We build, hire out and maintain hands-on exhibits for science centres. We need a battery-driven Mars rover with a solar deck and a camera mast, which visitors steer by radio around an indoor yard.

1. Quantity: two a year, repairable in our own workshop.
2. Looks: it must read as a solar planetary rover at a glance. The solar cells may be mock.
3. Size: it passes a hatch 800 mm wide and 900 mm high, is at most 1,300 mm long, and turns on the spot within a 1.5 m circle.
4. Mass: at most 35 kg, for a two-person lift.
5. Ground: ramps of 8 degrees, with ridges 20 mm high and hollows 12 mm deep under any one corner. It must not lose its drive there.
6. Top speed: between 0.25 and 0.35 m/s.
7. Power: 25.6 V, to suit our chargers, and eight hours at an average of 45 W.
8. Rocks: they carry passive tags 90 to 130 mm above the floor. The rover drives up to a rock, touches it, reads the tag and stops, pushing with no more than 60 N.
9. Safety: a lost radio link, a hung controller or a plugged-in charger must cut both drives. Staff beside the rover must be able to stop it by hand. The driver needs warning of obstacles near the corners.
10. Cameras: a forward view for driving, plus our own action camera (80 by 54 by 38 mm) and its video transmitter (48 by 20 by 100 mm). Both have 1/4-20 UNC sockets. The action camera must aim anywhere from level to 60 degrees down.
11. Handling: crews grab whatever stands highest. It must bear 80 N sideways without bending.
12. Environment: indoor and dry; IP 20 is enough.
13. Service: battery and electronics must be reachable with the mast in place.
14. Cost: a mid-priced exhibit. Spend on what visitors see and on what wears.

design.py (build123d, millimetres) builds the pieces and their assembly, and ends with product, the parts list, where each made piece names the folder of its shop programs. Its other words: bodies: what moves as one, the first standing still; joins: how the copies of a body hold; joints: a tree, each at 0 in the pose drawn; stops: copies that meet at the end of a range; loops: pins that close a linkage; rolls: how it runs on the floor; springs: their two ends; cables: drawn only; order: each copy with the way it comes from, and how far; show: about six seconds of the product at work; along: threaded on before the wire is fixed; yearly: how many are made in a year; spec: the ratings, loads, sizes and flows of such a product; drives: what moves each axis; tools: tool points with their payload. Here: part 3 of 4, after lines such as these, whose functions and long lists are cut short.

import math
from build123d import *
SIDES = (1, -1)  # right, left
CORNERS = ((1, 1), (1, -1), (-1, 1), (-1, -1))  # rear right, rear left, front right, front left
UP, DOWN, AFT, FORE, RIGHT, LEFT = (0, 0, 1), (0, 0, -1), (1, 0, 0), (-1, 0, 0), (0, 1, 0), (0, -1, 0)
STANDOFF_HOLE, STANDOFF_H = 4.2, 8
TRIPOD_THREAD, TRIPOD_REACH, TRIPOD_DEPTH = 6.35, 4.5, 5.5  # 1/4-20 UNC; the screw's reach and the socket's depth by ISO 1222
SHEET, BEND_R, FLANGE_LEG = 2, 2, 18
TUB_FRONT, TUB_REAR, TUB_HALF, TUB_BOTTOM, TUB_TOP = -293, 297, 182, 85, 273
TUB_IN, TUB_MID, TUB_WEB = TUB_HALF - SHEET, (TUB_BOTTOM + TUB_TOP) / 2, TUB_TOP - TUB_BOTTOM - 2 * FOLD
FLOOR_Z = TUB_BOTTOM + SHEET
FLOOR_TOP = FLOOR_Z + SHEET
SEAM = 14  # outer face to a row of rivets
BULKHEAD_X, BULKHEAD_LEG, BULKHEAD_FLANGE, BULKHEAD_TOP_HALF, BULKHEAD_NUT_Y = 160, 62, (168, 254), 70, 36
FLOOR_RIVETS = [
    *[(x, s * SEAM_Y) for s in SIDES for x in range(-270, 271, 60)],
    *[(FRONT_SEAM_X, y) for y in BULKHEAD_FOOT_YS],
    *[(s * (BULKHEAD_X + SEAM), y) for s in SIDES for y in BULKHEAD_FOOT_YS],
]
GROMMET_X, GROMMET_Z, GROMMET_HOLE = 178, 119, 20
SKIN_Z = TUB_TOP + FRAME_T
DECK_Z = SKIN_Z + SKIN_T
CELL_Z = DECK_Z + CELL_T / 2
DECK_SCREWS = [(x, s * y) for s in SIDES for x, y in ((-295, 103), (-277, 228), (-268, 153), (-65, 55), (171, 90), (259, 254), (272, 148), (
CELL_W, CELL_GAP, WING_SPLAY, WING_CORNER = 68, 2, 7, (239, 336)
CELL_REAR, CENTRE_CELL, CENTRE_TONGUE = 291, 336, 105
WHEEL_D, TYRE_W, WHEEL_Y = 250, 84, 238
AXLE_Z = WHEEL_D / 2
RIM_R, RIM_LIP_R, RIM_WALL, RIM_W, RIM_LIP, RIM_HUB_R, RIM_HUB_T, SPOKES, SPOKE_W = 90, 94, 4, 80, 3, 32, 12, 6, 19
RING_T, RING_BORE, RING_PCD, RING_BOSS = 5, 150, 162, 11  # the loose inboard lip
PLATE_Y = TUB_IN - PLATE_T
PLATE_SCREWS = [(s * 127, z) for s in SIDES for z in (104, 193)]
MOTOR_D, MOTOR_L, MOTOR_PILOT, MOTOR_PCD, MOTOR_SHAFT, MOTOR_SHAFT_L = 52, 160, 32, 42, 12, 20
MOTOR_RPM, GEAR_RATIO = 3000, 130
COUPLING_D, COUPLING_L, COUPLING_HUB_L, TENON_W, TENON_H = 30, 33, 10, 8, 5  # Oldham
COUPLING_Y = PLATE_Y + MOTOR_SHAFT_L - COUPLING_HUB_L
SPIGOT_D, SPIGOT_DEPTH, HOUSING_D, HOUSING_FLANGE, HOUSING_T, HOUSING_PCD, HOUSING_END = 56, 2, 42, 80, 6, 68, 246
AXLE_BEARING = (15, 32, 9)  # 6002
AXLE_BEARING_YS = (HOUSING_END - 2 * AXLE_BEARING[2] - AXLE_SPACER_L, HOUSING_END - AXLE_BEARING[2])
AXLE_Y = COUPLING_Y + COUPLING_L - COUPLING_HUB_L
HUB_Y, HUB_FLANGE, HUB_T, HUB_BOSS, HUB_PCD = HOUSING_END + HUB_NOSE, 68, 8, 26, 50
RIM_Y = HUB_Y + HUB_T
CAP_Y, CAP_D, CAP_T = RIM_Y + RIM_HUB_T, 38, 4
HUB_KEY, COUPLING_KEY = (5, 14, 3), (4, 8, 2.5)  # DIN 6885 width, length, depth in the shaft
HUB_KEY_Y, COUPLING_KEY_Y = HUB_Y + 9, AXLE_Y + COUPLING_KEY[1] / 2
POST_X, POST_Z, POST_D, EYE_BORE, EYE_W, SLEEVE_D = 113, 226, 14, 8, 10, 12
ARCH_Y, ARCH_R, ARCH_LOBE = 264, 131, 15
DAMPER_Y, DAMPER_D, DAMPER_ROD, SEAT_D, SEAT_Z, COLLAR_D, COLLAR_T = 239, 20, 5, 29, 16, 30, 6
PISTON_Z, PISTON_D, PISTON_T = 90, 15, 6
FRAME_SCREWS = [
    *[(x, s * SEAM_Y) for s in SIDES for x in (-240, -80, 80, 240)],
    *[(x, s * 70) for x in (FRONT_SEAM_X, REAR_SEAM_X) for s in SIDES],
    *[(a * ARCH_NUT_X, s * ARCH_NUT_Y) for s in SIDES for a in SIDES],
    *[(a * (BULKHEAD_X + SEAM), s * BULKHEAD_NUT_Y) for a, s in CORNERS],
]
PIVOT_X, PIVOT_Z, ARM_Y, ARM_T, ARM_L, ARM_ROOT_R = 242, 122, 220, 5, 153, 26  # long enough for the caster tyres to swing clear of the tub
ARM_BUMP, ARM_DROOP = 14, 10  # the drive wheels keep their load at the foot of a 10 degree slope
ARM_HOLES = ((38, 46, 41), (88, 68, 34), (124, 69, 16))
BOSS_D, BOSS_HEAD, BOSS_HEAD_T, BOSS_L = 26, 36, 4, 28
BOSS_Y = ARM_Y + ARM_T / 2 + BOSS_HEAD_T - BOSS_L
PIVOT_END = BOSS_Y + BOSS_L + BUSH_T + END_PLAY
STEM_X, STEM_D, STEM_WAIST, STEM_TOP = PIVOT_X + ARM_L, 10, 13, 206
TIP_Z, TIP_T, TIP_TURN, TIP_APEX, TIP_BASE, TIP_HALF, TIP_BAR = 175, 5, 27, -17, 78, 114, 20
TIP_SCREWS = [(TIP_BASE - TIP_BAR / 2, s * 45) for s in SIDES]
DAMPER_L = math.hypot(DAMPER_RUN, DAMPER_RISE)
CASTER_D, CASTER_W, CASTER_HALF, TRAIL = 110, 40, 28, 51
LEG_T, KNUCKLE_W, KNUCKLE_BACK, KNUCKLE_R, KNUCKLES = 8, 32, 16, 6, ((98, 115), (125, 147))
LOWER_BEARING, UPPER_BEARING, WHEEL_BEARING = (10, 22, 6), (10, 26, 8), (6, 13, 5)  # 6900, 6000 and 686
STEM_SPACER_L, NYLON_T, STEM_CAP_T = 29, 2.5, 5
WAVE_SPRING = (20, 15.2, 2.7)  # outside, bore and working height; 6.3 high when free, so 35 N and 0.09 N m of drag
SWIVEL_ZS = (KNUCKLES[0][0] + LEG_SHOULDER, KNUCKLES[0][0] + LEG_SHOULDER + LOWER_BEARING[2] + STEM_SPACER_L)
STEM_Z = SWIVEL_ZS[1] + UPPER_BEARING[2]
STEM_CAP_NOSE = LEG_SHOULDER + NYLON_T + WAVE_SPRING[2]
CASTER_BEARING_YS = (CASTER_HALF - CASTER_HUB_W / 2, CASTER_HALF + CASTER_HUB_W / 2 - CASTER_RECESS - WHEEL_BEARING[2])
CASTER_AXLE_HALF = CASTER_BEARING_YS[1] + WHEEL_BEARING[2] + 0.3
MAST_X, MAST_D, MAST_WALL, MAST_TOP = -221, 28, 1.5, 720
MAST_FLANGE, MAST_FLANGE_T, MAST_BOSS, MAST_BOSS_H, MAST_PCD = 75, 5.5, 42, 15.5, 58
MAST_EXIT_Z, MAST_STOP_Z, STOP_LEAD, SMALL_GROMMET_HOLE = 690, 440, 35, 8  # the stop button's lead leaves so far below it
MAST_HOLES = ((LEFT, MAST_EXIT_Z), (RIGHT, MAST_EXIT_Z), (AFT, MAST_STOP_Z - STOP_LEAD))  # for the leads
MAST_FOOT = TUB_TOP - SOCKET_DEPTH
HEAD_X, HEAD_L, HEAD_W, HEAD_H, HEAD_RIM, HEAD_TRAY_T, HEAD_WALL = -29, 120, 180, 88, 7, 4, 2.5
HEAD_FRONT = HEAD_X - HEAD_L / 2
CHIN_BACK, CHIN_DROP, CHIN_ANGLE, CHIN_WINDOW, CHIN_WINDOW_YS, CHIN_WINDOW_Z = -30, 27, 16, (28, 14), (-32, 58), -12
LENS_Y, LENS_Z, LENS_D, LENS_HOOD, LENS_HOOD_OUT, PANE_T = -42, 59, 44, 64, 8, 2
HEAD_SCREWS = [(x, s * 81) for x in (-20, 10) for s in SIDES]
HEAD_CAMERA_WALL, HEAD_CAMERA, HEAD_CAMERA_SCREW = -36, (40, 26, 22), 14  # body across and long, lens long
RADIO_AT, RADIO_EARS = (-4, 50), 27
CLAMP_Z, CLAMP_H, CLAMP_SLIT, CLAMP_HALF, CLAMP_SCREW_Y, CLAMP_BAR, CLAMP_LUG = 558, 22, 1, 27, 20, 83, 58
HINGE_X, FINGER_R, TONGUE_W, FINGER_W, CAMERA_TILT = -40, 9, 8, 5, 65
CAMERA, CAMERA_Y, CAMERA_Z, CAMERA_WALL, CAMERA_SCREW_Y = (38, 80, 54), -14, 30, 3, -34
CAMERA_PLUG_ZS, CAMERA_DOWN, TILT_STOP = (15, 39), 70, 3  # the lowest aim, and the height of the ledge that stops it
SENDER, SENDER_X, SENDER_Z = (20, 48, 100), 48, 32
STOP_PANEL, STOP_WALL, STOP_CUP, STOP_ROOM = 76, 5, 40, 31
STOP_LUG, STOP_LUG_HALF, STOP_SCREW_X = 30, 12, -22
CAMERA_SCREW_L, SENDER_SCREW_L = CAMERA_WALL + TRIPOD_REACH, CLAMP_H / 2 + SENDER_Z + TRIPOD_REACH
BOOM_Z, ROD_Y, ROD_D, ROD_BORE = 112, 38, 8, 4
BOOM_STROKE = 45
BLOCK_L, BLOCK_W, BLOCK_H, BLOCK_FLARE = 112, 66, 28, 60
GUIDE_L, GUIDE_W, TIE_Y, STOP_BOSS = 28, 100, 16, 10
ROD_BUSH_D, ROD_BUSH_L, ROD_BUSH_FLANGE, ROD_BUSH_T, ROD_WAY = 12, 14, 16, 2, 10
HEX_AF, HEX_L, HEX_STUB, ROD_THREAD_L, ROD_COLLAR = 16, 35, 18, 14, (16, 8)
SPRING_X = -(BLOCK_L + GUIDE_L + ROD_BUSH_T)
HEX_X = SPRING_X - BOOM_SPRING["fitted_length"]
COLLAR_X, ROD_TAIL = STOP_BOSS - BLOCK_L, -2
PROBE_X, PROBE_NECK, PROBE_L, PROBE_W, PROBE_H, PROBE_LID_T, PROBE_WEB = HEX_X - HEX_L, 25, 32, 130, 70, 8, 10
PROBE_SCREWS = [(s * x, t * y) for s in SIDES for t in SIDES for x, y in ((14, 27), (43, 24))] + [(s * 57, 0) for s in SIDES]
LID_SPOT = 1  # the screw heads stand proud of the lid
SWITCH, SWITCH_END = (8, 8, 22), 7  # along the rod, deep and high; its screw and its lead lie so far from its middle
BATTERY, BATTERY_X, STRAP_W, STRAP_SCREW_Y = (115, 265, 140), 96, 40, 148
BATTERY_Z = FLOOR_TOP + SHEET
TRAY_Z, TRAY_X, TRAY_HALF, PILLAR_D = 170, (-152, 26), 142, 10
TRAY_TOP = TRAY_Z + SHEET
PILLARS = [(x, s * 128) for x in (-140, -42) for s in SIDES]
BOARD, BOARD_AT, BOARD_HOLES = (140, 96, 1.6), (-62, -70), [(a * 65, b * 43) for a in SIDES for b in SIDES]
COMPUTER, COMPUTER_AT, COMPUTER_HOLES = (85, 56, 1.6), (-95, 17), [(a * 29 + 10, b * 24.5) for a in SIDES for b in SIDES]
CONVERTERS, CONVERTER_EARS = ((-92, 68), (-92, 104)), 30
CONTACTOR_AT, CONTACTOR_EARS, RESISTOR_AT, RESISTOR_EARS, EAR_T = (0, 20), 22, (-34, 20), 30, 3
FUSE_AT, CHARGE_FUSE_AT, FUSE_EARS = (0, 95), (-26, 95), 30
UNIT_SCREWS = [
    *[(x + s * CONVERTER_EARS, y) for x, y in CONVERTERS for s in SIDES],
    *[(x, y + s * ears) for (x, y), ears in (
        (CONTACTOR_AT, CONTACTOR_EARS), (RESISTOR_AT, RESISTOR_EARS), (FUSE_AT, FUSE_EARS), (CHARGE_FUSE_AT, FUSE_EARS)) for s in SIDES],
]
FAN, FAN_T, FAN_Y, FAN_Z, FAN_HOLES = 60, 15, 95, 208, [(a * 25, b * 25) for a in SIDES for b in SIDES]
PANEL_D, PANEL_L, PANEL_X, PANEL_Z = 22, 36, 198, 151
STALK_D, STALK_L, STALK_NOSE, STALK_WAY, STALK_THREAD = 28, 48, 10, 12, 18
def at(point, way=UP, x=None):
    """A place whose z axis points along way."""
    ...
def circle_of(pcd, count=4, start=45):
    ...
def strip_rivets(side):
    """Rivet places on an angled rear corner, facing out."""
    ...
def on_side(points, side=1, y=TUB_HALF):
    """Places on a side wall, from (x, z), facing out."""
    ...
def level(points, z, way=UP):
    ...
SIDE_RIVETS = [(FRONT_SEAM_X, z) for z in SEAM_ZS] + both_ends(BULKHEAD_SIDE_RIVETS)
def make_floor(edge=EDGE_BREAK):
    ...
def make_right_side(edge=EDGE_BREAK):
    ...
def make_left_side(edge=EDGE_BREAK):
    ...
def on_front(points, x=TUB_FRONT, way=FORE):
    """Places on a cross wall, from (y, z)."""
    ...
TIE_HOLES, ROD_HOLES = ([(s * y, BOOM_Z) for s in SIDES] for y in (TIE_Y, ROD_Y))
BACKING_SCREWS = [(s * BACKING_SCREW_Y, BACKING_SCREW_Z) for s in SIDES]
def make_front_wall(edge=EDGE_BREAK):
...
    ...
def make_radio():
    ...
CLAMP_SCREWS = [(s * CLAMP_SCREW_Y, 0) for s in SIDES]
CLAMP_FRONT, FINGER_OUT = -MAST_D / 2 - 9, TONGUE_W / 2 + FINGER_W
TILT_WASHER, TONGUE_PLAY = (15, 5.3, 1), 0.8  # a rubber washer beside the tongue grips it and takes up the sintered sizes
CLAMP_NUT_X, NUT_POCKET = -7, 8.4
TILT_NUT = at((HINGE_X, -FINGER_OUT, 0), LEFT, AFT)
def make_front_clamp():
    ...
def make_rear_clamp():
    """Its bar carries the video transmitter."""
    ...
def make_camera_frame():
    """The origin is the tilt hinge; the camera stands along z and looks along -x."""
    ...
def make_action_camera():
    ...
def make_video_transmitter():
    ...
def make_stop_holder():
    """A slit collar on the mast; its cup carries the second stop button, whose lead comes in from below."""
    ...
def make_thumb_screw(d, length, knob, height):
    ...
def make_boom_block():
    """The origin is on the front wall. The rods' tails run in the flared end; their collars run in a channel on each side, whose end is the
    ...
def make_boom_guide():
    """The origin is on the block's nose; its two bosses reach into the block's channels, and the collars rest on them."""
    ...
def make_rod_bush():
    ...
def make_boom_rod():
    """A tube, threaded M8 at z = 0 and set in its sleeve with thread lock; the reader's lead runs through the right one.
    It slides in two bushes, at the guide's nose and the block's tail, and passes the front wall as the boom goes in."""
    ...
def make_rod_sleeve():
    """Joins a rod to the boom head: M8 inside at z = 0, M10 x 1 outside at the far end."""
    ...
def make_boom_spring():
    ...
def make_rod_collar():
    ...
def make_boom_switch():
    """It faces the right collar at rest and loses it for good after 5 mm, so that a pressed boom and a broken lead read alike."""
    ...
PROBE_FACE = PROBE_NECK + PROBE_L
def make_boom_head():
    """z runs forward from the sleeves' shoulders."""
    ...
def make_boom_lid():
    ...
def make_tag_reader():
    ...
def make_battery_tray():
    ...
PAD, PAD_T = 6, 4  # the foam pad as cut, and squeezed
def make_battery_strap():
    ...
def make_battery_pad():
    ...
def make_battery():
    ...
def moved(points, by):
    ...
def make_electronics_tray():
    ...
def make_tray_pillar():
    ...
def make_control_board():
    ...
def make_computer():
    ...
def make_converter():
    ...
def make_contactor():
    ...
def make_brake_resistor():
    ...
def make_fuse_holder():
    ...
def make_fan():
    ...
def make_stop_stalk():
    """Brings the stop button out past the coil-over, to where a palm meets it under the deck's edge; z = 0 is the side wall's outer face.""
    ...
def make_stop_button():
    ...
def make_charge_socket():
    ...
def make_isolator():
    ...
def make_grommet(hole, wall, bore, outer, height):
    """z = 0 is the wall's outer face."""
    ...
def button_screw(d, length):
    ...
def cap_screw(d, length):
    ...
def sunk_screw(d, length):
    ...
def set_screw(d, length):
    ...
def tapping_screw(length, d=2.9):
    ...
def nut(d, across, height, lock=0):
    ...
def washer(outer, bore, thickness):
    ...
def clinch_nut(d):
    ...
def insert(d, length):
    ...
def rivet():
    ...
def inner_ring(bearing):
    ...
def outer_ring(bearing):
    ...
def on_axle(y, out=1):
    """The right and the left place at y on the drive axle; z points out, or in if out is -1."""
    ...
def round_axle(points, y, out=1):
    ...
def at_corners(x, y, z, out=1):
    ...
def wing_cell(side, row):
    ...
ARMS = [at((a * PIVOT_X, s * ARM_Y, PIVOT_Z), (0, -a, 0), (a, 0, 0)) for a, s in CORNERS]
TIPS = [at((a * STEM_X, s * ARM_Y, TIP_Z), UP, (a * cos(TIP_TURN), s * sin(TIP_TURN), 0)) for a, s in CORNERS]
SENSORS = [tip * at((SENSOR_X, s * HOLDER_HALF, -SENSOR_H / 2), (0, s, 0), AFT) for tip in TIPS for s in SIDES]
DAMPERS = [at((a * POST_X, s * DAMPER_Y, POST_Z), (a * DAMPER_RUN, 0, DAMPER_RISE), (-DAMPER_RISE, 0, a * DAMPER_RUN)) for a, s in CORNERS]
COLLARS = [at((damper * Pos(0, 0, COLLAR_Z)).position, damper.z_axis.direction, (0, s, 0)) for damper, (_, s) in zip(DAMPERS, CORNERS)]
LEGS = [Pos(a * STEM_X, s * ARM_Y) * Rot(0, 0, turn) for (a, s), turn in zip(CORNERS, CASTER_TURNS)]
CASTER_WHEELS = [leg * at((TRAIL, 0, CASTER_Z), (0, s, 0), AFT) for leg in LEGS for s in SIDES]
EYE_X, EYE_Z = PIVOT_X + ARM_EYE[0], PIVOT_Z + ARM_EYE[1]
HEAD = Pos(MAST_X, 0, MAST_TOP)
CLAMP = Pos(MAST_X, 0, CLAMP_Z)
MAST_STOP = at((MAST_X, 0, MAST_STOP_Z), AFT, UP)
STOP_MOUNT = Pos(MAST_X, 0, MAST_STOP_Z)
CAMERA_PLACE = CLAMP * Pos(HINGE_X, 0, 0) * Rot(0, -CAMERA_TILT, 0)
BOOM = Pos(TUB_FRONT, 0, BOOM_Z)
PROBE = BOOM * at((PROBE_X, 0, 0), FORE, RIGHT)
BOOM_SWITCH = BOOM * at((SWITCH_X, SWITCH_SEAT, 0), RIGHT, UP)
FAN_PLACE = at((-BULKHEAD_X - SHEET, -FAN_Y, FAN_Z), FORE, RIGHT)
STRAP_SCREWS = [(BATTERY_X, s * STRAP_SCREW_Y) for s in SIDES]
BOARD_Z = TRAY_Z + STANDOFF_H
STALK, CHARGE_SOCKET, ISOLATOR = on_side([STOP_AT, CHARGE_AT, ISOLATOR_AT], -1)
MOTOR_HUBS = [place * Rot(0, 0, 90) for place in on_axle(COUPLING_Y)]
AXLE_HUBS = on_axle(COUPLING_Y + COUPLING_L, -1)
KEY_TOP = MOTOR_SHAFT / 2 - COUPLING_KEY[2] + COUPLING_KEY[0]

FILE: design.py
TUB_RIVETS = [
    *[at((x, y, TUB_BOTTOM + SHEET * (abs(x) == BULKHEAD_X + SEAM)), DOWN) for x, y in FLOOR_RIVETS],
    *[place for s in SIDES for place in on_side(SIDE_RIVETS, s) + strip_rivets(s)],
]


def on_rods(x, way=FORE):
    return [BOOM * at((x, s * ROD_Y, 0), way, (0, s, 0)) for s in SIDES]


def copies(piece, places):
    return [place * piece for place in places]


def shifted(places, *zs):
    return [place * Pos(0, 0, z) for place in places for z in zs]


if __name__ == "__main__":
    assembly = Compound(children=[
        Location() * make_floor(),  # Floor-1
        Location() * make_right_side(),  # Right side-1
        Location() * make_left_side(),  # Left side-1
        Location() * make_front_wall(),  # Front wall-1
        Location() * make_rear_wall(),  # Rear wall-1
        *copies(make_bulkhead(), [Rot(0, 0, 0), Rot(0, 0, 180)]),  # Bulkhead
        *copies(rivet(), TUB_RIVETS),  # Rivet
        *copies(make_cross_bar(), [at((a * PIVOT_X, 0, PIVOT_Z), RIGHT, UP) for a in SIDES]),  # Cross bar
        *copies(make_grommet(GROMMET_HOLE, SHEET, 8, 30, 8), at_corners(GROMMET_X, TUB_HALF, GROMMET_Z)),  # Side grommet
        *copies(make_arch_plate(), on_axle(ARCH_Y)),  # Arch plate
        *copies(button_screw(5, 10), at_corners(POST_X, ARCH_Y + SHEET, POST_Z)),  # Arch screw, thread lock

        Pos(0, 0, TUB_TOP) * make_deck_frame(),  # Deck frame-1
        *copies(clinch_nut(4), level(FRAME_SCREWS, TUB_TOP - SHEET, DOWN)),  # Frame nut
        *copies(sunk_screw(4, 10), level(FRAME_SCREWS, SKIN_Z)),  # Frame screw
        Pos(0, 0, SKIN_Z) * make_deck_skin(),  # Deck skin-1
        *copies(button_screw(4, 6), level(DECK_SCREWS, DECK_Z)),  # Deck screw, thread lock
        *copies(make_wing_cell_strip(), [wing_cell(s, row) for s in SIDES for row in (0, 1)]),  # Wing cell strip
        *copies(make_long_cell_strip(), [wing_cell(s, 2) for s in SIDES]),  # Long cell strip
        *copies(make_centre_cell_strip(), [at((CELL_REAR, s * CELL_GAP / 2, CELL_Z), (0, 0, s), AFT) for s in SIDES]),  # Centre cell strip
        *copies(make_short_cell_strip(), [Pos(CELL_REAR, s * (1.25 * CELL_W + 1.5 * CELL_GAP), CELL_Z) for s in SIDES]),  # Short cell strip

        *copies(make_drive_plate(), on_axle(PLATE_Y)),  # Drive plate
        *copies(button_screw(5, 8), [place for s in SIDES for place in on_side(PLATE_SCREWS, s)]),  # Drive plate screw, thread lock
        *copies(make_gearmotor(), on_axle(PLATE_Y)),  # Gearmotor
        *copies(make_gearmotor_output(), shifted(MOTOR_HUBS, PLATE_Y - COUPLING_Y)),  # Gearmotor output
        *copies(sunk_screw(4, 12), round_axle(circle_of(MOTOR_PCD, start=0), TUB_IN - SPIGOT_DEPTH)),  # Motor screw, thread lock
        *copies(make_coupling_hub(), MOTOR_HUBS + AXLE_HUBS),  # Coupling hub
        *copies(set_screw(4, 6), [hub * at((KEY_TOP + 6, 0, COUPLING_HUB_L / 2), AFT) for hub in MOTOR_HUBS + AXLE_HUBS]),  # Coupling set screw, thread lock
        *copies(make_coupling_disc(), on_axle(COUPLING_Y + COUPLING_L / 2)),  # Coupling disc
        *copies(make_axle_housing(), on_axle(TUB_HALF)),  # Axle housing
        *copies(cap_screw(5, 14), round_axle(circle_of(HOUSING_PCD), TUB_HALF + HOUSING_T)),  # Housing screw, thread lock
        *copies(outer_ring(AXLE_BEARING), shifted(on_axle(0), *AXLE_BEARING_YS)),  # Axle bearing outer
        *copies(inner_ring(AXLE_BEARING), shifted(on_axle(0), *AXLE_BEARING_YS)),  # Axle bearing inner
        *copies(make_stub_axle(), on_axle(AXLE_Y)),  # Stub axle
        *copies(make_axle_spacer(), on_axle(AXLE_BEARING_YS[0] + AXLE_BEARING[2])),  # Axle spacer
        *copies(make_coupling_key(), [p * at((MOTOR_SHAFT / 2 - COUPLING_KEY[2], 0, 0), AFT, UP) for p in on_axle(COUPLING_KEY_Y)]),  # Coupling key
        *copies(make_hub_key(), [p * at((AXLE_BEARING[0] / 2 - HUB_KEY[2], 0, 0), AFT, UP) for p in on_axle(HUB_KEY_Y)]),  # Hub key
        *copies(make_wheel_hub(), on_axle(HUB_Y)),  # Wheel hub
        *copies(make_drive_rim(), on_axle(RIM_Y)),  # Drive rim
        *copies(insert(6, 8), round_axle(circle_of(HUB_PCD), RIM_Y, -1)),  # Rim insert
        *copies(sunk_screw(6, 16), round_axle(circle_of(HUB_PCD), HUB_Y, -1)),  # Rim screw, thread lock
        *copies(make_drive_tyre(), on_axle(WHEEL_Y)),  # Drive tyre
        *copies(insert(4, 6), round_axle(RING_SCREWS, RING_Y, -1)),  # Ring insert
        *copies(make_rim_ring(), on_axle(RING_Y)),  # Rim ring
        *copies(button_screw(4, 12), round_axle(RING_SCREWS, RING_Y - RING_T, -1)),  # Ring screw, thread lock
        *copies(make_hub_cap(), on_axle(CAP_Y)),  # Hub cap
        *copies(sunk_screw(6, 16), on_axle(CAP_Y + CAP_T)),  # Hub cap screw, thread lock

        *copies(make_arm(), ARMS),  # Arm
        *copies(make_arm_boss(), at_corners(PIVOT_X, BOSS_Y, PIVOT_Z)),  # Arm boss
        *copies(make_stem(), [Pos(a * STEM_X, s * ARM_Y, STEM_Z) for a, s in CORNERS]),  # Stem
        *copies(make_tip_plate(), TIPS),  # Tip plate
        *copies(make_pivot_bush(), at_corners(PIVOT_X, BOSS_Y + BOSS_L, PIVOT_Z) + at_corners(PIVOT_X, BOSS_Y, PIVOT_Z, -1)),  # Pivot bush
        *copies(make_pivot_post(), at_corners(PIVOT_X, TUB_HALF, PIVOT_Z)),  # Pivot post
        *copies(washer(18, 6.4, 1.6), at_corners(PIVOT_X, PIVOT_END, PIVOT_Z)),  # Pivot washer
        *copies(button_screw(6, 60), at_corners(PIVOT_X, PIVOT_END + 1.6, PIVOT_Z)),  # Pivot bolt, thread lock
        *copies(make_sensor_holder(), TIPS),  # Sensor holder
        *copies(insert(4, 6), [tip * Pos(*p) for tip in TIPS for p in TIP_SCREWS]),  # Holder insert
        *copies(button_screw(4, 10), [tip * Pos(*p, TIP_T) for tip in TIPS for p in TIP_SCREWS]),  # Holder screw
        *copies(make_sensor(), SENSORS),  # Distance sensor
        *copies(make_sensor_plug(), SENSORS),  # Sensor plug
        *copies(tapping_screw(13), shifted(SENSORS, 5)),  # Sensor screw
        *copies(make_cable_tie(), [arm * at((ARM_HOLES[1][0], ARM_HOLES[1][1] - (ARM_HOLES[1][2] + TIE_LOOP) / 2 + 0.05, 0), AFT, RIGHT) for arm in ARMS]),  # Cable tie

        *copies(make_damper_post(), at_corners(POST_X, TUB_HALF, POST_Z)),  # Damper post
        *copies(cap_screw(6, 20), at_corners(POST_X, PLATE_Y, POST_Z, -1)),  # Post screw, thread lock
        *copies(make_post_sleeve(), at_corners(POST_X, EYE_OUT, POST_Z)),  # Post sleeve
        *copies(make_damper_rod(), DAMPERS),  # Damper rod
        *copies(make_damper_body(), DAMPERS),  # Damper body
        *copies(make_arm_spring(), shifted(DAMPERS, SEAT_Z)),  # Arm spring
        *copies(make_spring_collar(), COLLARS),  # Spring collar
        *copies(set_screw(3, 5), [place * at((DAMPER_D / 2 + 5, 0, COLLAR_T / 2), AFT) for place in COLLARS]),  # Preload set screw
        *copies(make_eye_sleeve(), at_corners(EYE_X, ARM_Y + ARM_T / 2, EYE_Z)),  # Eye sleeve
        *copies(washer(10, 5.3, 1), at_corners(EYE_X, EYE_OUT, EYE_Z)),  # Eye washer
        *copies(cap_screw(5, 35), at_corners(EYE_X, EYE_OUT + 1, EYE_Z)),  # Eye bolt
        *copies(nut(5, 8, 4.7, 1.5), at_corners(EYE_X, ARM_Y - ARM_T / 2, EYE_Z, -1)),  # Eye nut

        *copies(make_caster_leg(), LEGS),  # Caster leg
        *copies(outer_ring(LOWER_BEARING), shifted(LEGS, SWIVEL_ZS[0])),  # Lower bearing outer
        *copies(inner_ring(LOWER_BEARING), shifted(LEGS, SWIVEL_ZS[0])),  # Lower bearing inner
        *copies(make_stem_spacer(), shifted(LEGS, SWIVEL_ZS[0] + LOWER_BEARING[2])),  # Stem spacer
        *copies(outer_ring(UPPER_BEARING), shifted(LEGS, SWIVEL_ZS[1])),  # Upper bearing outer
        *copies(inner_ring(UPPER_BEARING), shifted(LEGS, SWIVEL_ZS[1])),  # Upper bearing inner
        *copies(washer(24, 13, NYLON_T), shifted(LEGS, KNUCKLES[0][0] - NYLON_T)),  # Friction washer
        *copies(washer(*WAVE_SPRING), shifted(LEGS, SWIVEL_ZS[0] - STEM_CAP_NOSE)),  # Wave spring
        *copies(make_stem_cap(), shifted(LEGS, SWIVEL_ZS[0])),  # Stem cap
        *copies(sunk_screw(6, 25), [leg * at((0, 0, SWIVEL_ZS[0] - STEM_CAP_NOSE - STEM_CAP_T), DOWN) for leg in LEGS]),  # Stem screw, thread lock
        *copies(make_caster_axle(), CASTER_WHEELS[::2]),  # Caster axle
        *copies(make_caster_hub(), shifted(CASTER_WHEELS, CASTER_HALF)),  # Caster hub
        *copies(make_caster_tyre(), shifted(CASTER_WHEELS, CASTER_HALF)),  # Caster tyre
        *copies(outer_ring(WHEEL_BEARING), shifted(CASTER_WHEELS, *CASTER_BEARING_YS)),  # Wheel bearing outer
        *copies(inner_ring(WHEEL_BEARING), shifted(CASTER_WHEELS, *CASTER_BEARING_YS)),  # Wheel bearing inner
        *copies(button_screw(4, 8), shifted(CASTER_WHEELS, CASTER_AXLE_HALF)),  # Caster screw, thread lock

        Pos(MAST_X, 0, MAST_FOOT) * make_mast(),  # Mast-1
        Pos(MAST_X, 0, TUB_TOP) * make_mast_socket(),  # Mast socket-1
        Pos(MAST_X, 0, SKIN_Z) * make_mast_flange(),  # Mast flange-1
        *copies(button_screw(5, 16), level(MAST_SCREWS, SKIN_Z + MAST_FLANGE_T)),  # Flange screw, thread lock
        *copies(set_screw(4, 8), [at(Vector(MAST_X, 0, SKIN_Z + MAST_SET_Z) + Vector(way) * (MAST_D / 2 + 8), way) for way in MAST_SET_SCREWS]),  # Flange set screw
        *copies(make_grommet(SMALL_GROMMET_HOLE, 2.4, 4.5, 11, 2), [at(Vector(MAST_X, 0, z) + Vector(way) * MAST_D / 2, way) for way, z in MAST_HOLES]),  # Mast grommet
        HEAD * make_head_tray(),  # Head tray-1
        *copies(insert(5, 6), [HEAD * place for place in (*NECK_SCREWS, LUG_SCREW)]),  # Neck insert
        *copies(set_screw(5, 8), [HEAD * place for place in NECK_SCREWS]),  # Neck set screw
        HEAD * LUG_SCREW * Pos(0, 0, 2) * set_screw(5, 16),  # Lug set screw-1
        *copies(tapping_screw(6.5, 2.2), [HEAD * place for place in CHIN_SCREWS]),  # Chin screw
        HEAD * make_head_cover(),  # Head cover-1
        *copies(tapping_screw(6.5), [HEAD * place for row in TRIM_SCREWS.values() for place in row]),  # Trim screw
        *copies(insert(4, 6), [HEAD * place for place in level(HEAD_SCREWS, HEAD_TRAY_T, DOWN)]),  # Cover insert
        *copies(button_screw(4, 10), [HEAD * place for place in level(HEAD_SCREWS, 0, DOWN)]),  # Cover screw
        HEAD * at((HEAD_FRONT - LENS_HOOD_OUT + PANE_T + 1, LENS_Y, LENS_Z), FORE) * make_lens_window(),  # Lens window-1
        *copies(make_chin_window(), [HEAD * at((HEAD_FRONT + PANE_T + 2.5, y, CHIN_WINDOW_Z), FORE, RIGHT) for y in CHIN_WINDOW_YS]),  # Chin window
        HEAD * at((HEAD_CAMERA_WALL, LENS_Y, LENS_Z), FORE, UP) * make_head_camera(),  # Head camera-1
        *copies(cap_screw(3, 10), [HEAD * place for place in on_front(HEAD_CAMERA_SCREWS, HEAD_CAMERA_WALL + 4, AFT)]),  # Head camera screw
        HEAD * Pos(*RADIO_AT, RADIO_Z) * make_radio(),  # Radio-1

        *copies(tapping_screw(9.5), [HEAD * place for place in level(RADIO_SCREWS, RADIO_Z + EAR_T)]),  # Radio screw

        CLAMP * make_front_clamp(),  # Front clamp-1
        CLAMP * make_rear_clamp(),  # Rear clamp-1
        *copies(nut(5, 8, 4.7), [CLAMP * at((CLAMP_NUT_X, y, z), FORE, UP) for y, z in CLAMP_SCREWS]),  # Clamp nut
        *copies(cap_screw(5, 70), [CLAMP * place for place in on_front(CLAMP_SCREWS, CLAMP_LUG, AFT)]),  # Clamp screw
        STOP_MOUNT * make_stop_holder(),  # Stop holder-1
        STOP_MOUNT * at((STOP_SCREW_X, STOP_LUG_HALF, 0), RIGHT) * cap_screw(5, 30),  # Stop clamp screw-1
        STOP_MOUNT * at((STOP_SCREW_X, -STOP_LUG_HALF, 0), LEFT) * nut(5, 8, 4.7),  # Stop clamp nut-1
        CAMERA_PLACE * make_camera_frame(),  # Camera frame-1
        CAMERA_PLACE * make_action_camera(),  # Action camera-1
        CAMERA_PLACE * at((0, CAMERA_SCREW_Y, CAMERA_Z - CAMERA_WALL), DOWN) * make_thumb_screw(TRIPOD_THREAD, CAMERA_SCREW_L, 16, 7),  # Camera screw-1
        CLAMP * at((HINGE_X, FINGER_OUT, 0), RIGHT) * make_thumb_screw(5, 25, 18, 22),  # Tilt screw-1
        CLAMP * at((HINGE_X, TONGUE_W / 2 + TONGUE_PLAY, 0), LEFT) * washer(*TILT_WASHER),  # Tilt washer-1
        CLAMP * TILT_NUT * nut(5, 8, 4.7, 1.5),  # Tilt nut-1
        CLAMP * Pos(SENDER_X, 0, SENDER_Z) * make_video_transmitter(),  # Video transmitter-1
        CLAMP * at((SENDER_X, 0, -CLAMP_H / 2), DOWN) * make_thumb_screw(TRIPOD_THREAD, SENDER_SCREW_L, 30, 20),  # Transmitter screw-1

        at((TUB_FRONT + SHEET, 0, 0), AFT, RIGHT) * make_backing_plate(),  # Backing plate-1
        *copies(cap_screw(5, 8), on_front(BACKING_SCREWS)),  # Backing screw, thread lock
        BOOM * make_boom_block(),  # Boom block-1
        BOOM_SWITCH * make_boom_switch(),  # Boom switch-1
        BOOM_SWITCH * Pos(-SWITCH_END, 0, SWITCH[1] - 3) * tapping_screw(13),  # Switch screw-1
        BOOM * Pos(-BLOCK_L, 0, 0) * make_boom_guide(),  # Boom guide-1
        *copies(washer(12, 6.4, 1.6), on_front(TIE_HOLES, TUB_FRONT - BLOCK_L - GUIDE_L)),  # Tie washer
        *copies(cap_screw(6, 150), on_front(TIE_HOLES, TUB_FRONT - BLOCK_L - GUIDE_L - 1.6)),  # Tie screw, thread lock
        *copies(make_rod_bush(), on_rods(-BLOCK_L - GUIDE_L) + on_rods(-ROD_BUSH_T, AFT)),  # Rod bush
        *copies(make_boom_rod(), on_rods(HEX_X - ROD_THREAD_L, AFT)),  # Boom rod
        *copies(make_boom_spring(), on_rods(SPRING_X)),  # Boom spring
        *copies(make_rod_collar(), on_rods(COLLAR_X, AFT)),  # Rod collar
        *copies(set_screw(4, 5), [place * at((ROD_D / 2 + 5, 0, ROD_COLLAR[1] / 2), AFT) for place in on_rods(COLLAR_X, AFT)]),  # Collar screw
        *copies(make_rod_sleeve(), on_rods(HEX_X)),  # Rod sleeve
        PROBE * make_boom_head(),  # Boom head-1
        *copies(nut(10, 16, 5), on_rods(PROBE_X - PROBE_WEB)),  # Sleeve nut, thread lock
        PROBE * Pos(0, 0, PROBE_FACE) * make_boom_lid(),  # Boom lid-1
        PROBE * Pos(0, 0, PROBE_FACE + PROBE_LID_T - 3) * make_tag_reader(),  # Tag reader-1
        *copies(tapping_screw(16), [PROBE * place for place in level(PROBE_SCREWS, PROBE_FACE + PROBE_LID_T - LID_SPOT)]),  # Lid screw

        Pos(BATTERY_X, 0, FLOOR_TOP) * make_battery_tray(),  # Battery tray-1
        Pos(BATTERY_X, 0, BATTERY_Z) * make_battery(),  # Battery-1
        Pos(BATTERY_X, 0, BATTERY_Z) * make_battery_strap(),  # Battery strap-1
        Pos(BATTERY_X, 0, BATTERY_Z + BATTERY[2] + PAD_T) * make_battery_pad(),  # Battery pad-1
        *copies(clinch_nut(5), level(STRAP_SCREWS, FLOOR_Z, DOWN)),  # Strap nut
        *copies(cap_screw(5, 10), level(STRAP_SCREWS, BATTERY_Z + SHEET)),  # Strap screw, thread lock
        *copies(make_tray_pillar(), level(PILLARS, FLOOR_TOP)),  # Tray pillar
        *copies(button_screw(4, 10), level(PILLARS, FLOOR_Z, DOWN) + level(PILLARS, TRAY_TOP)),  # Pillar screw, thread lock
        Pos(0, 0, TRAY_Z) * make_electronics_tray(),  # Electronics tray-1
        *copies(washer(STANDOFF_HOLE, 3, STANDOFF_H), level(moved(BOARD_HOLES, BOARD_AT), TRAY_Z)),  # Board standoff
        Pos(*BOARD_AT, BOARD_Z) * make_control_board(),  # Control board-1
        *copies(cap_screw(3, 6), level(moved(BOARD_HOLES, BOARD_AT), BOARD_Z + BOARD[2])),  # Board screw
        *copies(washer(STANDOFF_HOLE, 2.5, STANDOFF_H), level(moved(COMPUTER_HOLES, COMPUTER_AT), TRAY_Z)),  # Computer standoff
        Pos(*COMPUTER_AT, BOARD_Z) * make_computer(),  # Computer-1
        *copies(cap_screw(2.5, 6), level(moved(COMPUTER_HOLES, COMPUTER_AT), BOARD_Z + COMPUTER[2])),  # Computer screw
        Pos(*CONVERTERS[0], TRAY_TOP) * make_converter(),  # Converter 5 V-1
        Pos(*CONVERTERS[1], TRAY_TOP) * make_converter(),  # Converter 12 V-1
        Pos(*CONTACTOR_AT, TRAY_TOP) * Rot(0, 0, 90) * make_contactor(),  # Contactor-1
        Pos(*FUSE_AT, TRAY_TOP) * Rot(0, 0, 90) * make_fuse_holder(),  # Fuse holder-1
        Pos(*CHARGE_FUSE_AT, TRAY_TOP) * Rot(0, 0, 90) * make_fuse_holder(),  # Charge fuse holder-1
        Pos(*RESISTOR_AT, TRAY_TOP) * Rot(0, 0, 90) * make_brake_resistor(),  # Brake resistor-1
        *copies(clinch_nut(4), level(UNIT_SCREWS, TRAY_Z, DOWN)),  # Tray nut
        *copies(button_screw(4, 10), level(UNIT_SCREWS, TRAY_TOP + EAR_T)),  # Unit screw
        FAN_PLACE * make_fan(),  # Fan-1
        *copies(button_screw(4, 25), [FAN_PLACE * at((*p, -SHEET), DOWN) for p in FAN_HOLES]),  # Fan screw
        *copies(nut(4, 7, 3.2, 1.8), [FAN_PLACE * Pos(*p, FAN_T) for p in FAN_HOLES]),  # Fan nut
        STALK * make_stop_stalk(),  # Stop stalk-1
        *copies(make_stop_button(), [STALK * Pos(0, 0, STALK_L), MAST_STOP * Pos(0, 0, STOP_PANEL)]),  # Stop button
        CHARGE_SOCKET * make_charge_socket(),  # Charge socket-1
        ISOLATOR * make_isolator(),  # Isolator-1
        *copies(nut(PANEL_D, 26, 4), shifted([STALK, CHARGE_SOCKET, ISOLATOR], -SHEET - 4) + shifted([MAST_STOP], STOP_PANEL - STOP_WALL - 4)),  # Panel nut
    ])


# ---------------------------------------------------------------- the product

def made(material, finish, *names, **more):
    return {name: {"folder": name.lower().replace(" ", "_"), "material": material, "finish": finish, **more} for name in names}


def bought(what, *names, **more):
    return {name: {"bought": what, **more} for name in names}


def screws(what, *names):
    return bought(what, *names, finish="stainless steel", material="stainless steel 304")


def thread(male, d, pitch, start, end):
    return {"male": male, "d": d, "pitch": pitch, "from": list(start), "to": list(end)}


def n(name, *numbers):
    return [f"{name}-{k}" for k in numbers]


def every(name, count):
    return n(name, *range(1, count + 1))


def share(name, k, each):
    """The k-th lot of so many copies."""
    return n(name, *range(each * (k - 1) + 1, each * k + 1))


def one(k, *names):
    return [f"{name}-{k}" for name in names]


SHEET_ALLOY, BAR_ALLOY, STAINLESS, TURNING_STAINLESS = "aluminium 5052-H32", "aluminium 6061-T6", "stainless steel 304", "stainless steel 303"
BRIGHT, STEEL, BLACK, RED, WHITE = "aluminium", "stainless steel", "black plastic", "#d9352b paint", "#f2f0f2 paint"
GEARMOTOR = f"DC gear motor 52 mm, 24 V 50 W {MOTOR_RPM} rpm, {GEAR_RATIO}:1, with suppressor and quadrature encoder"
DAMPER = f"oil damper, {DAMPER_L + DROOP:.0f} mm between eyes when extended, {BUMP + DROOP:.0f} mm stroke"
SENSOR = "infrared distance sensor 5 V 0.15 W with its keyed plug"
PANEL_THREAD = [thread(True, PANEL_D, 1, (0, 0, 0), (0, 0, -16))]
TRIPOD_PITCH = 1.27

PIECES = {
    **made(SHEET_ALLOY, BRIGHT, "Floor", "Right side", "Left side", "Front wall", "Rear wall", "Bulkhead", "Arch plate", "Deck frame", "Deck skin"),
    **made(SHEET_ALLOY, BRIGHT, "Battery tray", "Battery strap", "Electronics tray"),
    **made(BAR_ALLOY, BRIGHT, "Cross bar", "Drive plate", "Backing plate", "Hub cap", "Post sleeve", "Caster leg", "Stem spacer", "Stem cap", "Caster hub"),
    **made(BAR_ALLOY, BRIGHT, "Mast", "Mast socket", "Mast flange", "Tray pillar"),
    **made(BAR_ALLOY, "black anodised aluminium", "Axle housing", "Wheel hub"),
    **made(BAR_ALLOY, "black anodised aluminium", "Spring collar", threads=[thread(False, DAMPER_D, 1, (0, 0, 0), (0, 0, COLLAR_T))]),
    **made(BAR_ALLOY, BRIGHT, "Rod sleeve", threads=[thread(False, 8, 1.25, (0, 0, 0), (0, 0, ROD_THREAD_L + 3)),
        thread(True, 10, 1, (0, 0, HEX_L + 2), (0, 0, HEX_L + HEX_STUB))]),
    **made(BAR_ALLOY, BRIGHT, "Stop stalk", threads=[thread(False, PANEL_D, 1, (0, 0, STALK_L), (0, 0, STALK_L - STALK_THREAD)),
        thread(True, PANEL_D, 1, (0, 0, -2), (0, 0, -STALK_NOSE))]),
    **made(STAINLESS, STEEL, "Arm", "Arm boss", "Stem", "Tip plate"),
    **made("alloy steel 42CrMo4", "nickel", "Boom rod", threads=[thread(True, 8, 1.25, (0, 0, 0), (0, 0, ROD_THREAD_L + 3))]),
    **made(TURNING_STAINLESS, STEEL, "Stub axle", "Axle spacer", "Pivot post", "Damper post", "Eye sleeve", "Caster axle"),
    **made("spring steel", "zinc steel", "Arm spring"),
    **made(STAINLESS, STEEL, "Boom spring"),
    **made("acetal (POM)", BLACK, "Pivot bush"),
    **made("acetal (POM)", "white plastic", "Rod bush"),
    **made(SHEET_ALLOY, "#51467c paint", "Wing cell strip", "Long cell strip", "Centre cell strip", "Short cell strip"),
    **made("PA12", BLACK, "Drive rim", "Rim ring", "Front clamp", "Rear clamp", "Camera frame", "Stop holder"),
    **made("PA12", RED, "Sensor holder", "Boom block", "Boom guide", "Boom head", "Boom lid"),
    **made("PA12", WHITE, "Head tray"),
    **made("PA12", WHITE, "Head cover", inside="black paint"),
    **made("acrylic", "#15151a plastic", "Lens window", "Chin window"),
    **made("foam", "black foam", "Battery pad"),
    **made("FR4", "green", "Control board"),

    **bought(GEARMOTOR, "Gearmotor", finish="blackened steel", material="steel", grams=1150,
             threads=[thread(False, 4, 0.7, (x, y, 0), (x, y, -10)) for x, y in circle_of(MOTOR_PCD, start=0)]),
    **bought(GEARMOTOR, "Gearmotor output", finish="steel", material="steel", grams=34),
    **bought("Oldham coupling hub 30 x 10, bore 12 with 4 mm keyway", "Coupling hub", finish=BRIGHT, material="aluminium", grams=18,
             threads=[thread(False, 4, 0.7, (COUPLING_D / 2, 0, COUPLING_HUB_L / 2), (KEY_TOP + 0.3, 0, COUPLING_HUB_L / 2))]),
    **bought("Oldham coupling disc 30, 13 N m", "Coupling disc", finish=BLACK, material="acetal (POM)", grams=9),
    **bought("parallel key DIN 6885 B 4x4x8", "Coupling key", finish="steel", material="steel", grams=1),
    **bought("parallel key DIN 6885 A 5x5x14", "Hub key", finish="steel", material="steel", grams=2.5),
    **bought("foam-filled block tyre 250 x 84", "Drive tyre", finish="black rubber", material="rubber", grams=680),
    **bought("hollow balloon tyre 110 x 40", "Caster tyre", finish="#3a3d3c rubber", material="rubber", grams=95),
    **bought(DAMPER, "Damper rod", finish="blackened steel", material="steel", grams=35),
    **bought(DAMPER, "Damper body", finish="black anodised aluminium", material="aluminium", grams=55,
             threads=[thread(True, DAMPER_D, 1, (0, 0, COLLAR_Z - 20), (0, 0, DAMPER_L - 16))]),
    **bought(SENSOR, "Distance sensor", finish=BLACK, material="ABS", grams=5),
    **bought(SENSOR, "Sensor plug", finish="white plastic", material="PA6", grams=1),
    **bought("cable tie 2.5 mm", "Cable tie", finish="white plastic", material="PA6", grams=0.3, flexible=True),
    **bought("rubber grommet for a 20 mm hole", "Side grommet", finish="black rubber", material="rubber", grams=4),
    **bought("rubber grommet for an 8 mm hole", "Mast grommet", finish="black rubber", material="rubber", grams=0.4),
    **bought("NBR washer 5.3 x 15 x 1", "Tilt washer", finish="black rubber", material="rubber NBR", grams=0.2),
    **bought("USB camera with lens, 5 V 1.5 W", "Head camera", finish=BLACK, material="ABS", grams=70,
             threads=[thread(False, 3, 0.5, (s * HEAD_CAMERA_SCREW, s * HEAD_CAMERA_SCREW, 0), (s * HEAD_CAMERA_SCREW, s * HEAD_CAMERA_SCREW, 7))
                 for s in SIDES]),
    **bought("USB Wi-Fi radio with antenna, 5 V 2 W", "Radio", finish=BLACK, material="ABS", grams=25),
    **bought("action camera 5 V 4 W", "Action camera", finish=BLACK, material="PC", grams=150,
             threads=[thread(False, TRIPOD_THREAD, TRIPOD_PITCH, (0, CAMERA_SCREW_Y, CAMERA_Z), (0, CAMERA_SCREW_Y, CAMERA_Z + TRIPOD_DEPTH))]),
    **bought("wireless video transmitter 12 V 5 W", "Video transmitter", finish=BLACK, material="ABS", grams=120,
             threads=[thread(False, TRIPOD_THREAD, TRIPOD_PITCH, (0, 0, 0), (0, 0, TRIPOD_DEPTH))]),
    **bought(f"thumb screw 1/4-20 x {CAMERA_SCREW_L}", "Camera screw", finish="blackened steel", material="steel", grams=7,
        threads=[thread(True, TRIPOD_THREAD, TRIPOD_PITCH, (0, 0, 0), (0, 0, -CAMERA_SCREW_L))]),
    **bought(f"thumb screw 1/4-20 x {SENDER_SCREW_L}", "Transmitter screw", finish="blackened steel", material="steel", grams=22,
        threads=[thread(True, TRIPOD_THREAD, TRIPOD_PITCH, (0, 0, 0), (0, 0, -SENDER_SCREW_L))]),
    **bought("thumb screw M5 x 25", "Tilt screw", finish="blackened steel", material="steel", grams=9,
        threads=[thread(True, 5, 0.8, (0, 0, 0), (0, 0, -25))]),
    **bought("shaft collar DIN 705 A 8", "Rod collar", finish="zinc steel", material="steel", grams=9,
             threads=[thread(False, 4, 0.7, (ROD_D / 2, 0, ROD_COLLAR[1] / 2), (ROD_COLLAR[0] / 2, 0, ROD_COLLAR[1] / 2))]),
    **bought("flat inductive proximity sensor 5 V, NPN", "Boom switch", finish=BLACK, material="PBT-GF30", grams=6),
    **bought("USB RFID tag reader 5 V 0.5 W", "Tag reader", finish=BLACK, material="ABS", grams=25),
    **bought("LiFePO4 battery 25.6 V 20 Ah with protection board, thermistor and carrying handles", "Battery", finish="#2a3a55 plastic", material="ABS", grams=5000),
    **bought("single-board computer 85 x 56 with heat sink, 5 V 6 W", "Computer", finish="green", material="FR4", grams=70),
    **bought("DC-DC converter 24 V to 5 V 5 A", "Converter 5 V", finish=BRIGHT, material="aluminium", grams=55),
    **bought("DC-DC converter 24 V to 12 V 2 A", "Converter 12 V", finish=BRIGHT, material="aluminium", grams=55),
    **bought("changeover contactor 24 V 30 A, coil 360 ohm", "Contactor", finish=BLACK, material="PBT-GF30", grams=45),
    **bought("aluminium-housed resistor 10 ohm, rated 50 W", "Brake resistor", finish=BRIGHT, material="aluminium", grams=32),
    **bought("blade fuse holder with 7.5 A fuse", "Charge fuse holder", finish=BLACK, material="PA6", grams=25),
    **bought("blade fuse holder with 20 A fuse", "Fuse holder", finish=BLACK, material="PA6", grams=25),
    **bought("fan 60 x 15, 12 V 1.2 W", "Fan", finish=BLACK, material="PBT-GF30", grams=35),
    **bought("latching emergency stop button 22 mm, 24 V 3 A", "Stop button", finish="#d01818 plastic", material="PA6", grams=45, threads=PANEL_THREAD),
    **bought("keyed charge socket 22 mm, 30 V 10 A, with break contact and cap", "Charge socket", finish=BLACK, material="PA6", grams=25, threads=PANEL_THREAD),
    **bought("isolator switch 22 mm, 32 V 25 A", "Isolator", finish=BLACK, material="PA6", grams=45, threads=PANEL_THREAD),
    **bought("panel nut M22 x 1", "Panel nut", finish="nickel", material="brass", grams=6, threads=[thread(False, PANEL_D, 1, (0, 0, 0), (0, 0, 4))]),
    **bought("crest-to-crest wave spring 20 x 15, free height 6.3, 35 N at 2.7", "Wave spring", finish=STEEL, material="stainless spring steel 301", grams=0.8),
    **bought("large washer ISO 7093 M6", "Pivot washer", finish=STEEL, material="stainless steel 304", grams=2.8),

    **bought("BEARING 6002-2RS", "Axle bearing outer", "Axle bearing inner", finish="steel", material="steel"),
    **bought("BEARING 6900-2RS", "Lower bearing outer", "Lower bearing inner", finish="steel", material="steel"),
    **bought("BEARING 6000-2RS", "Upper bearing outer", "Upper bearing inner", finish="steel", material="steel"),
    **bought("BEARING 686-2RS", "Wheel bearing outer", "Wheel bearing inner", finish="steel", material="steel"),
    **bought("RIVET 4x4", "Rivet", finish=BRIGHT, material=SHEET_ALLOY),
    **bought("CLINCH M4", "Frame nut", "Tray nut"),
    **bought("CLINCH M5", "Strap nut"),
    **bought("STANDOFF M3x8", "Board standoff"),
    **bought("STANDOFF M2.5x8", "Computer standoff"),
    **bought("INSERT M4x6", "Holder insert", "Cover insert", "Ring insert"),
    **bought("INSERT M5x6", "Neck insert"),
    **bought("INSERT M6x8", "Rim insert"),
    **screws("ISO7380 M4x6", "Deck screw, thread lock"),
    **screws("ISO7380 M4x8", "Caster screw, thread lock"),
    **screws("ISO7380 M4x10", "Holder screw", "Cover screw", "Pillar screw, thread lock", "Unit screw"),
    **screws("ISO7380 M4x12", "Ring screw, thread lock"),
    **screws("ISO7380 M4x25", "Fan screw"),
    **screws("ISO7380 M5x8", "Drive plate screw, thread lock"),
    **screws("ISO7380 M5x10", "Arch screw, thread lock"),
    **screws("ISO7380 M5x16", "Flange screw, thread lock"),
    **screws("ISO7380 M6x60", "Pivot bolt, thread lock"),
    **screws("ISO10642 M4x10", "Frame screw"),
    **screws("ISO10642 M4x12", "Motor screw, thread lock"),
    **screws("ISO10642 M6x16", "Rim screw, thread lock", "Hub cap screw, thread lock"),
    **screws("ISO10642 M6x25", "Stem screw, thread lock"),
    **screws("ISO4762 M2.5x6", "Computer screw"),
    **screws("ISO4762 M3x6", "Board screw"),
    **screws("ISO4762 M3x10", "Head camera screw"),
    **bought("ISO4762 M5x8", "Backing screw, thread lock", finish="blackened steel"),
    **screws("ISO4762 M5x10", "Strap screw, thread lock"),
    **bought("ISO4762 M5x14", "Housing screw, thread lock", finish="blackened steel"),
    **screws("ISO4762 M5x35", "Eye bolt"),
    **screws("ISO4762 M5x30", "Stop clamp screw"),
    **screws("ISO4762 M5x70", "Clamp screw"),
    **screws("ISO4762 M6x20", "Post screw, thread lock"),
    **screws("ISO4762 M6x150", "Tie screw, thread lock"),
    **screws("ISO4026 M3x5", "Preload set screw"),
    **screws("ISO4026 M4x5", "Collar screw"),
    **screws("ISO4026 M4x6", "Coupling set screw, thread lock"),
    **screws("ISO4026 M4x8", "Flange set screw"),
    **screws("ISO4026 M5x8", "Neck set screw"),
    **screws("ISO4026 M5x16", "Lug set screw"),
    **bought("TAPPING 2.2x6.5", "Chin screw", finish="blackened steel"),
    **bought("TAPPING 2.9x6.5", "Trim screw", finish="blackened steel"),
    **bought("TAPPING 2.9x9.5", "Radio screw"),
    **bought("TAPPING 2.9x13", "Sensor screw", "Switch screw", finish="blackened steel"),
    **bought("TAPPING 2.9x16", "Lid screw", finish="blackened steel"),
    **screws("ISO4032 M5", "Clamp nut", "Stop clamp nut"),
    **screws("ISO10511 M4", "Fan nut"),
    **screws("ISO7040 M5", "Eye nut", "Tilt nut"),
    **screws("ISO4035 M10x1", "Sleeve nut, thread lock"),
    **screws("ISO7089 M5", "Eye washer"),
    **screws("ISO7089 M6", "Tie washer"),
    **bought("NYLON M12", "Friction washer"),
}

WHEEL_NAMES = ("right wheel", "left wheel")
CORNER_NAMES = ("rear right", "rear left", "front right", "front left")
CASTER_SIDES = ("first", "second")
CELLS = every("Wing cell strip", 4) + every("Long cell strip", 2) + every("Centre cell strip", 2) + every("Short cell strip", 2)
NUT_HOSTS = ["Right side-1"] * 4 + ["Left side-1"] * 4 + [host
    for host in (*one(1, "Front wall", "Rear wall"), *every("Arch plate", 2), *every("Bulkhead", 2)) for _ in SIDES]


def joined(how, host, guests):
    return [[guest, host, how] for guest in guests]


def put(names, way=None, travel=60):
    return {"put": [names] if isinstance(names, str) else names, **({"from": list(way), "travel": travel} if way else {})}


def put_by(names, *moves):
    return {"put": [names] if isinstance(names, str) else names, "path": [list(move) for move in moves]}


def group(name, *steps):
    return {"group": name, "steps": list(steps)}


def with_nuts(host, way=DOWN):
    return group(host, put(host), put([f"Frame nut-{k}" for k, h in enumerate(NUT_HOSTS, 1) if h == host], way, 12))


def hinge(name, on, moves, point, axis, **more):
    return {"name": name, "type": "hinge", "on": on, "moves": moves, "at": list(point), "axis": list(axis), **more}


def spot(place, *offset):
    return tuple(round(v, 3) for v in (place * Pos(*offset)).position)


def heading(place, *way):
    return tuple(round(v, 6) for v in (place * Pos(*way)).position - place.position)


BODIES, JOINS, JOINTS, STOPS, LOOPS, SPRINGS, DRIVE_STEPS, CORNER_STEPS = {"tub": ["Floor-1"]}, [], [], [], [], [], [], []

for k, (name, s) in enumerate(zip(WHEEL_NAMES, SIDES), 1):
    out, inward = (0, s, 0), (0, -s, 0)
    BODIES[name] = [
        *one(k, "Stub axle", "Gearmotor output", "Coupling disc", "Coupling key", "Hub key", "Axle spacer", "Wheel hub", "Drive rim", "Rim ring",
            "Drive tyre", "Hub cap", "Hub cap screw, thread lock"), *n("Coupling hub", k, k + 2), *n("Coupling set screw, thread lock", k, k + 2),
        *share("Axle bearing inner", k, 2), *share("Rim insert", k, 4), *share("Rim screw, thread lock", k, 4), *share("Ring insert", k, SPOKES),
        *share("Ring screw, thread lock", k, SPOKES)]
    JOINTS.append(hinge(name, "tub", name, (0, s * WHEEL_Y, AXLE_Z), LEFT))
    JOINS += joined("press", f"Axle housing-{k}", share("Axle bearing outer", k, 2)) + joined("press", f"Drive rim-{k}", share("Rim insert", k, 4))
    JOINS += joined("press", f"Drive rim-{k}", share("Ring insert", k, SPOKES))
    DRIVE_STEPS += [
        group(f"{name} motor", put(f"Drive plate-{k}"), put(one(k, "Gearmotor", "Gearmotor output"), inward),
            put(share("Motor screw, thread lock", k, 4), out), put(f"Coupling hub-{k}", out),
            put(f"Coupling set screw, thread lock-{k}", heading(MOTOR_HUBS[k - 1], *AFT), 20)),
        put_by(f"@{name} motor", (0, -s * 23, 0), (0, 0, 60), (0, -s * 25, 0), (0, 0, 160)),
        put(share("Drive plate screw, thread lock", k, 4), out),
        put(f"Coupling disc-{k}", out),
        group(f"{name} axle",
              put(f"Axle housing-{k}"), put(one(2 * k - 1, "Axle bearing outer", "Axle bearing inner"), inward), put(f"Axle spacer-{k}", out),
              put(one(2 * k, "Axle bearing outer", "Axle bearing inner"), out),
              group(f"{name} shaft", put(f"Stub axle-{k}"), put(f"Coupling key-{k}", (-s, 0, 0), 20), put(f"Coupling hub-{k + 2}", inward, 30),
                    put(f"Coupling set screw, thread lock-{k + 2}", (-s, 0, 0), 20)), put(f"@{name} shaft", inward, 100),
              put(f"Hub key-{k}", (-s, 0, 0))),
        put(f"@{name} axle", out), put(share("Housing screw, thread lock", k, 4), out, 100),
        group(name, put(f"Drive rim-{k}"), put(share("Rim insert", k, 4), inward, 80), put(f"Wheel hub-{k}", inward, 90),
            put(share("Rim screw, thread lock", k, 4), inward, 80), put(share("Ring insert", k, SPOKES), inward, 20),
              put(f"Drive tyre-{k}", inward, 100), put(f"Rim ring-{k}", inward, 30), put(share("Ring screw, thread lock", k, SPOKES), inward, 30)),
        put(f"@{name}", out, 100), put(f"Hub cap-{k}", out), put(f"Hub cap screw, thread lock-{k}", out),
    ]

for k, (name, (a, s)) in enumerate(zip(CORNER_NAMES, CORNERS), 1):
    out, inward, damper, tip = (0, s, 0), (0, -s, 0), DAMPERS[k - 1], TIPS[k - 1]
    arm, rod, body, caster = (f"{name} {part}" for part in ("arm", "damper rod", "damper", "caster"))
    BODIES[arm] = [
        *one(k, "Arm", "Arm boss", "Stem", "Tip plate", "Sensor holder", "Cable tie", "Eye sleeve", "Eye washer", "Eye bolt", "Eye nut"),
        *one(k, "Lower bearing inner", "Upper bearing inner", "Stem spacer", "Friction washer", "Wave spring", "Stem cap", "Stem screw, thread lock"),
        *n("Pivot bush", k, k + 4),
        *[copy for piece in ("Holder insert", "Holder screw", "Distance sensor", "Sensor plug", "Sensor screw") for copy in share(piece, k, 2)]]
    BODIES[rod], BODIES[body] = one(k, "Damper rod", "Arm spring"), one(k, "Damper body", "Spring collar", "Preload set screw")
    BODIES[caster] = [*one(k, "Caster leg", "Caster axle", "Lower bearing outer", "Upper bearing outer"), *share("Wheel bearing inner", k, 4),
        *share("Caster screw, thread lock", k, 2)]
    JOINTS += [  # the ground lifts an arm against its spring; it droops only where the ground falls away
        hinge(arm, "tub", arm, (a * PIVOT_X, s * ARM_Y, PIVOT_Z), (0, -a, 0), range=[-ARM_DROOP, ARM_BUMP], holds_by="load"),
        hinge(rod, "tub", rod, spot(damper), (0, -a, 0)),
        {"name": body, "type": "slide", "on": rod, "moves": body, "at": spot(damper, 0, 0, PISTON_Z), "axis": heading(damper, *UP), "range": [-BUMP, DROOP]},
        hinge(f"{name} swivel", arm, caster, (a * STEM_X, s * ARM_Y, SWIVEL_ZS[1]), UP),
    ]
    LOOPS.append({"between": [body, arm], "at": spot(damper, 0, 0, DAMPER_L), "axis": RIGHT})
    STOPS += [{"joint": arm, "at": end, "between": one(k, "Damper rod", "Damper body")} for end in (ARM_BUMP, -ARM_DROOP)]
    SPRINGS.append({"copy": f"Arm spring-{k}", "from": [rod, spot(damper, 0, 0, SEAT_Z)], "to": [body, spot(damper, 0, 0, COLLAR_Z)]})
    JOINS += joined("weld", f"Arm-{k}", one(k, "Arm boss", "Stem", "Tip plate")) + joined("weld", f"Stem-{k}", one(k, "Tip plate"))  # TIG; the boss is reamed after
    JOINS += joined("press", f"Arm boss-{k}", n("Pivot bush", k, k + 4)) + joined("press", f"Sensor holder-{k}", share("Holder insert", k, 2))
    JOINS += joined("press", f"Caster leg-{k}", one(k, "Lower bearing outer", "Upper bearing outer"))
    JOINS += joined("glue", f"Caster leg-{k}", one(k, "Caster axle"))  # retaining compound
    JOINS += joined("tie", f"Arm-{k}", one(k, "Cable tie"))  # it locks by its own pawl, round the arm and two cables
    sensor_steps, wheel_steps = [], []
    for j, side in zip((2 * k - 1, 2 * k), CASTER_SIDES):
        wheel, place = f"{caster} {side} wheel", CASTER_WHEELS[j - 1]
        axis, back = heading(place, *UP), heading(place, *DOWN)
        BODIES[wheel] = [*one(j, "Caster hub", "Caster tyre"), *share("Wheel bearing outer", j, 2)]
        JOINTS.append(hinge(wheel, caster, wheel, spot(place, 0, 0, CASTER_HALF), axis))
        JOINS += joined("press", f"Caster hub-{j}", share("Wheel bearing outer", j, 2))
        sensor_steps += [put(one(j, "Distance sensor", "Sensor plug"), heading(SENSORS[j - 1], *UP), 30),
            put(f"Sensor screw-{j}", heading(SENSORS[j - 1], *UP), 40)]
        wheel_steps += [
            group(wheel, put(f"Caster hub-{j}"), put(one(2 * j - 1, "Wheel bearing outer", "Wheel bearing inner"), back, 20),
                  put(one(2 * j, "Wheel bearing outer", "Wheel bearing inner"), axis, 20), put(f"Caster tyre-{j}", axis, 50)),
            put(f"@{wheel}", axis, 50), put(f"Caster screw, thread lock-{j}", axis, 30)]
    CORNER_STEPS += [
        group(f"{name} sensors", put(f"Sensor holder-{k}"), put(share("Holder insert", k, 2), UP, 15), *sensor_steps),
        group(caster, put(f"Caster leg-{k}"), put(one(k, "Lower bearing outer", "Lower bearing inner"), UP), put(f"Stem spacer-{k}", UP),
              put(one(k, "Upper bearing outer", "Upper bearing inner"), UP),
              put(f"Caster axle-{k}", heading(CASTER_WHEELS[2 * k - 2], *UP), 70), *wheel_steps),
        group(arm, put(f"Stem-{k}"), put(f"Tip plate-{k}", UP), put(f"Arm-{k}", UP, 130), put(f"Arm boss-{k}", out), put(f"Pivot bush-{k}", out),
            put(f"Pivot bush-{k + 4}", inward),
              put(f"@{name} sensors", DOWN, 100), put(share("Holder screw", k, 2), UP), put(f"@{caster}", DOWN, 70), put(f"Friction washer-{k}", DOWN, 100),
              put(f"Wave spring-{k}", DOWN, 100), put(f"Stem cap-{k}", DOWN, 100), put(f"Stem screw, thread lock-{k}", DOWN, 110),
              {"put": [f"Cable tie-{k}"], "in_place": "tied"}),
        put(f"Pivot post-{k}", out), put(f"@{arm}", out, 200), put(f"Pivot washer-{k}", out), put(f"Pivot bolt, thread lock-{k}", out, 100),
        put(f"Damper post-{k}", out, 100), put_by(f"Post screw, thread lock-{k}", (0, -s * 40, 0), (0, 0, 70)), put(f"Eye sleeve-{k}", out),
        group(f"{name} coil-over", put(one(k, "Damper rod", "Damper body")), put(f"Arm spring-{k}", heading(damper, *UP), 160),
            put(f"Spring collar-{k}", heading(damper, *UP)),
              put(f"Preload set screw-{k}", out, 20)),
        put(f"@{name} coil-over", out, 80), put(f"Post sleeve-{k}", out), put(f"Eye washer-{k}", out), put(f"Eye bolt-{k}", out, 80),
        put_by(f"Eye nut-{k}", (0, -s * 14, 0), (0, 0, 80)),
    ]

BODIES["camera"] = one(1, "Camera frame", "Action camera", "Camera screw")
BODIES["boom"] = [*one(1, "Boom head", "Boom lid", "Tag reader"), *every("Lid screw", len(PROBE_SCREWS)),
                  *[copy for piece in ("Boom rod", "Rod collar", "Collar screw", "Rod sleeve", "Sleeve nut, thread lock") for copy in every(piece, 2)]]
JOINTS += [
    hinge("camera tilt", "tub", "camera", spot(CAMERA_PLACE), RIGHT, range=[CAMERA_TILT - CAMERA_DOWN, CAMERA_TILT],
        holds_by=["Camera frame-1", "Front clamp-1"]),
    {"name": "boom", "type": "slide", "on": "tub", "moves": "boom", "at": spot(BOOM, -BLOCK_L - GUIDE_L / 2, ROD_Y, 0), "axis": AFT,
        "range": [0, BOOM_STROKE]},
]
STOPS += [{"joint": "boom", "at": 0, "between": ["Rod collar-1", "Boom guide-1"]},
    {"joint": "boom", "at": BOOM_STROKE, "between": ["Rod collar-1", "Boom block-1"]}]
STOPS += [{"joint": "camera tilt", "at": end, "between": ["Camera frame-1", "Front clamp-1"]} for end in (CAMERA_TILT - CAMERA_DOWN, CAMERA_TILT)]
SPRINGS += [{"copy": f"Boom spring-{k}", "from": ["tub", spot(BOOM, SPRING_X, s * ROD_Y, 0)], "to": ["boom", spot(BOOM, HEX_X, s * ROD_Y, 0)]}
    for k, s in enumerate(SIDES, 1)]
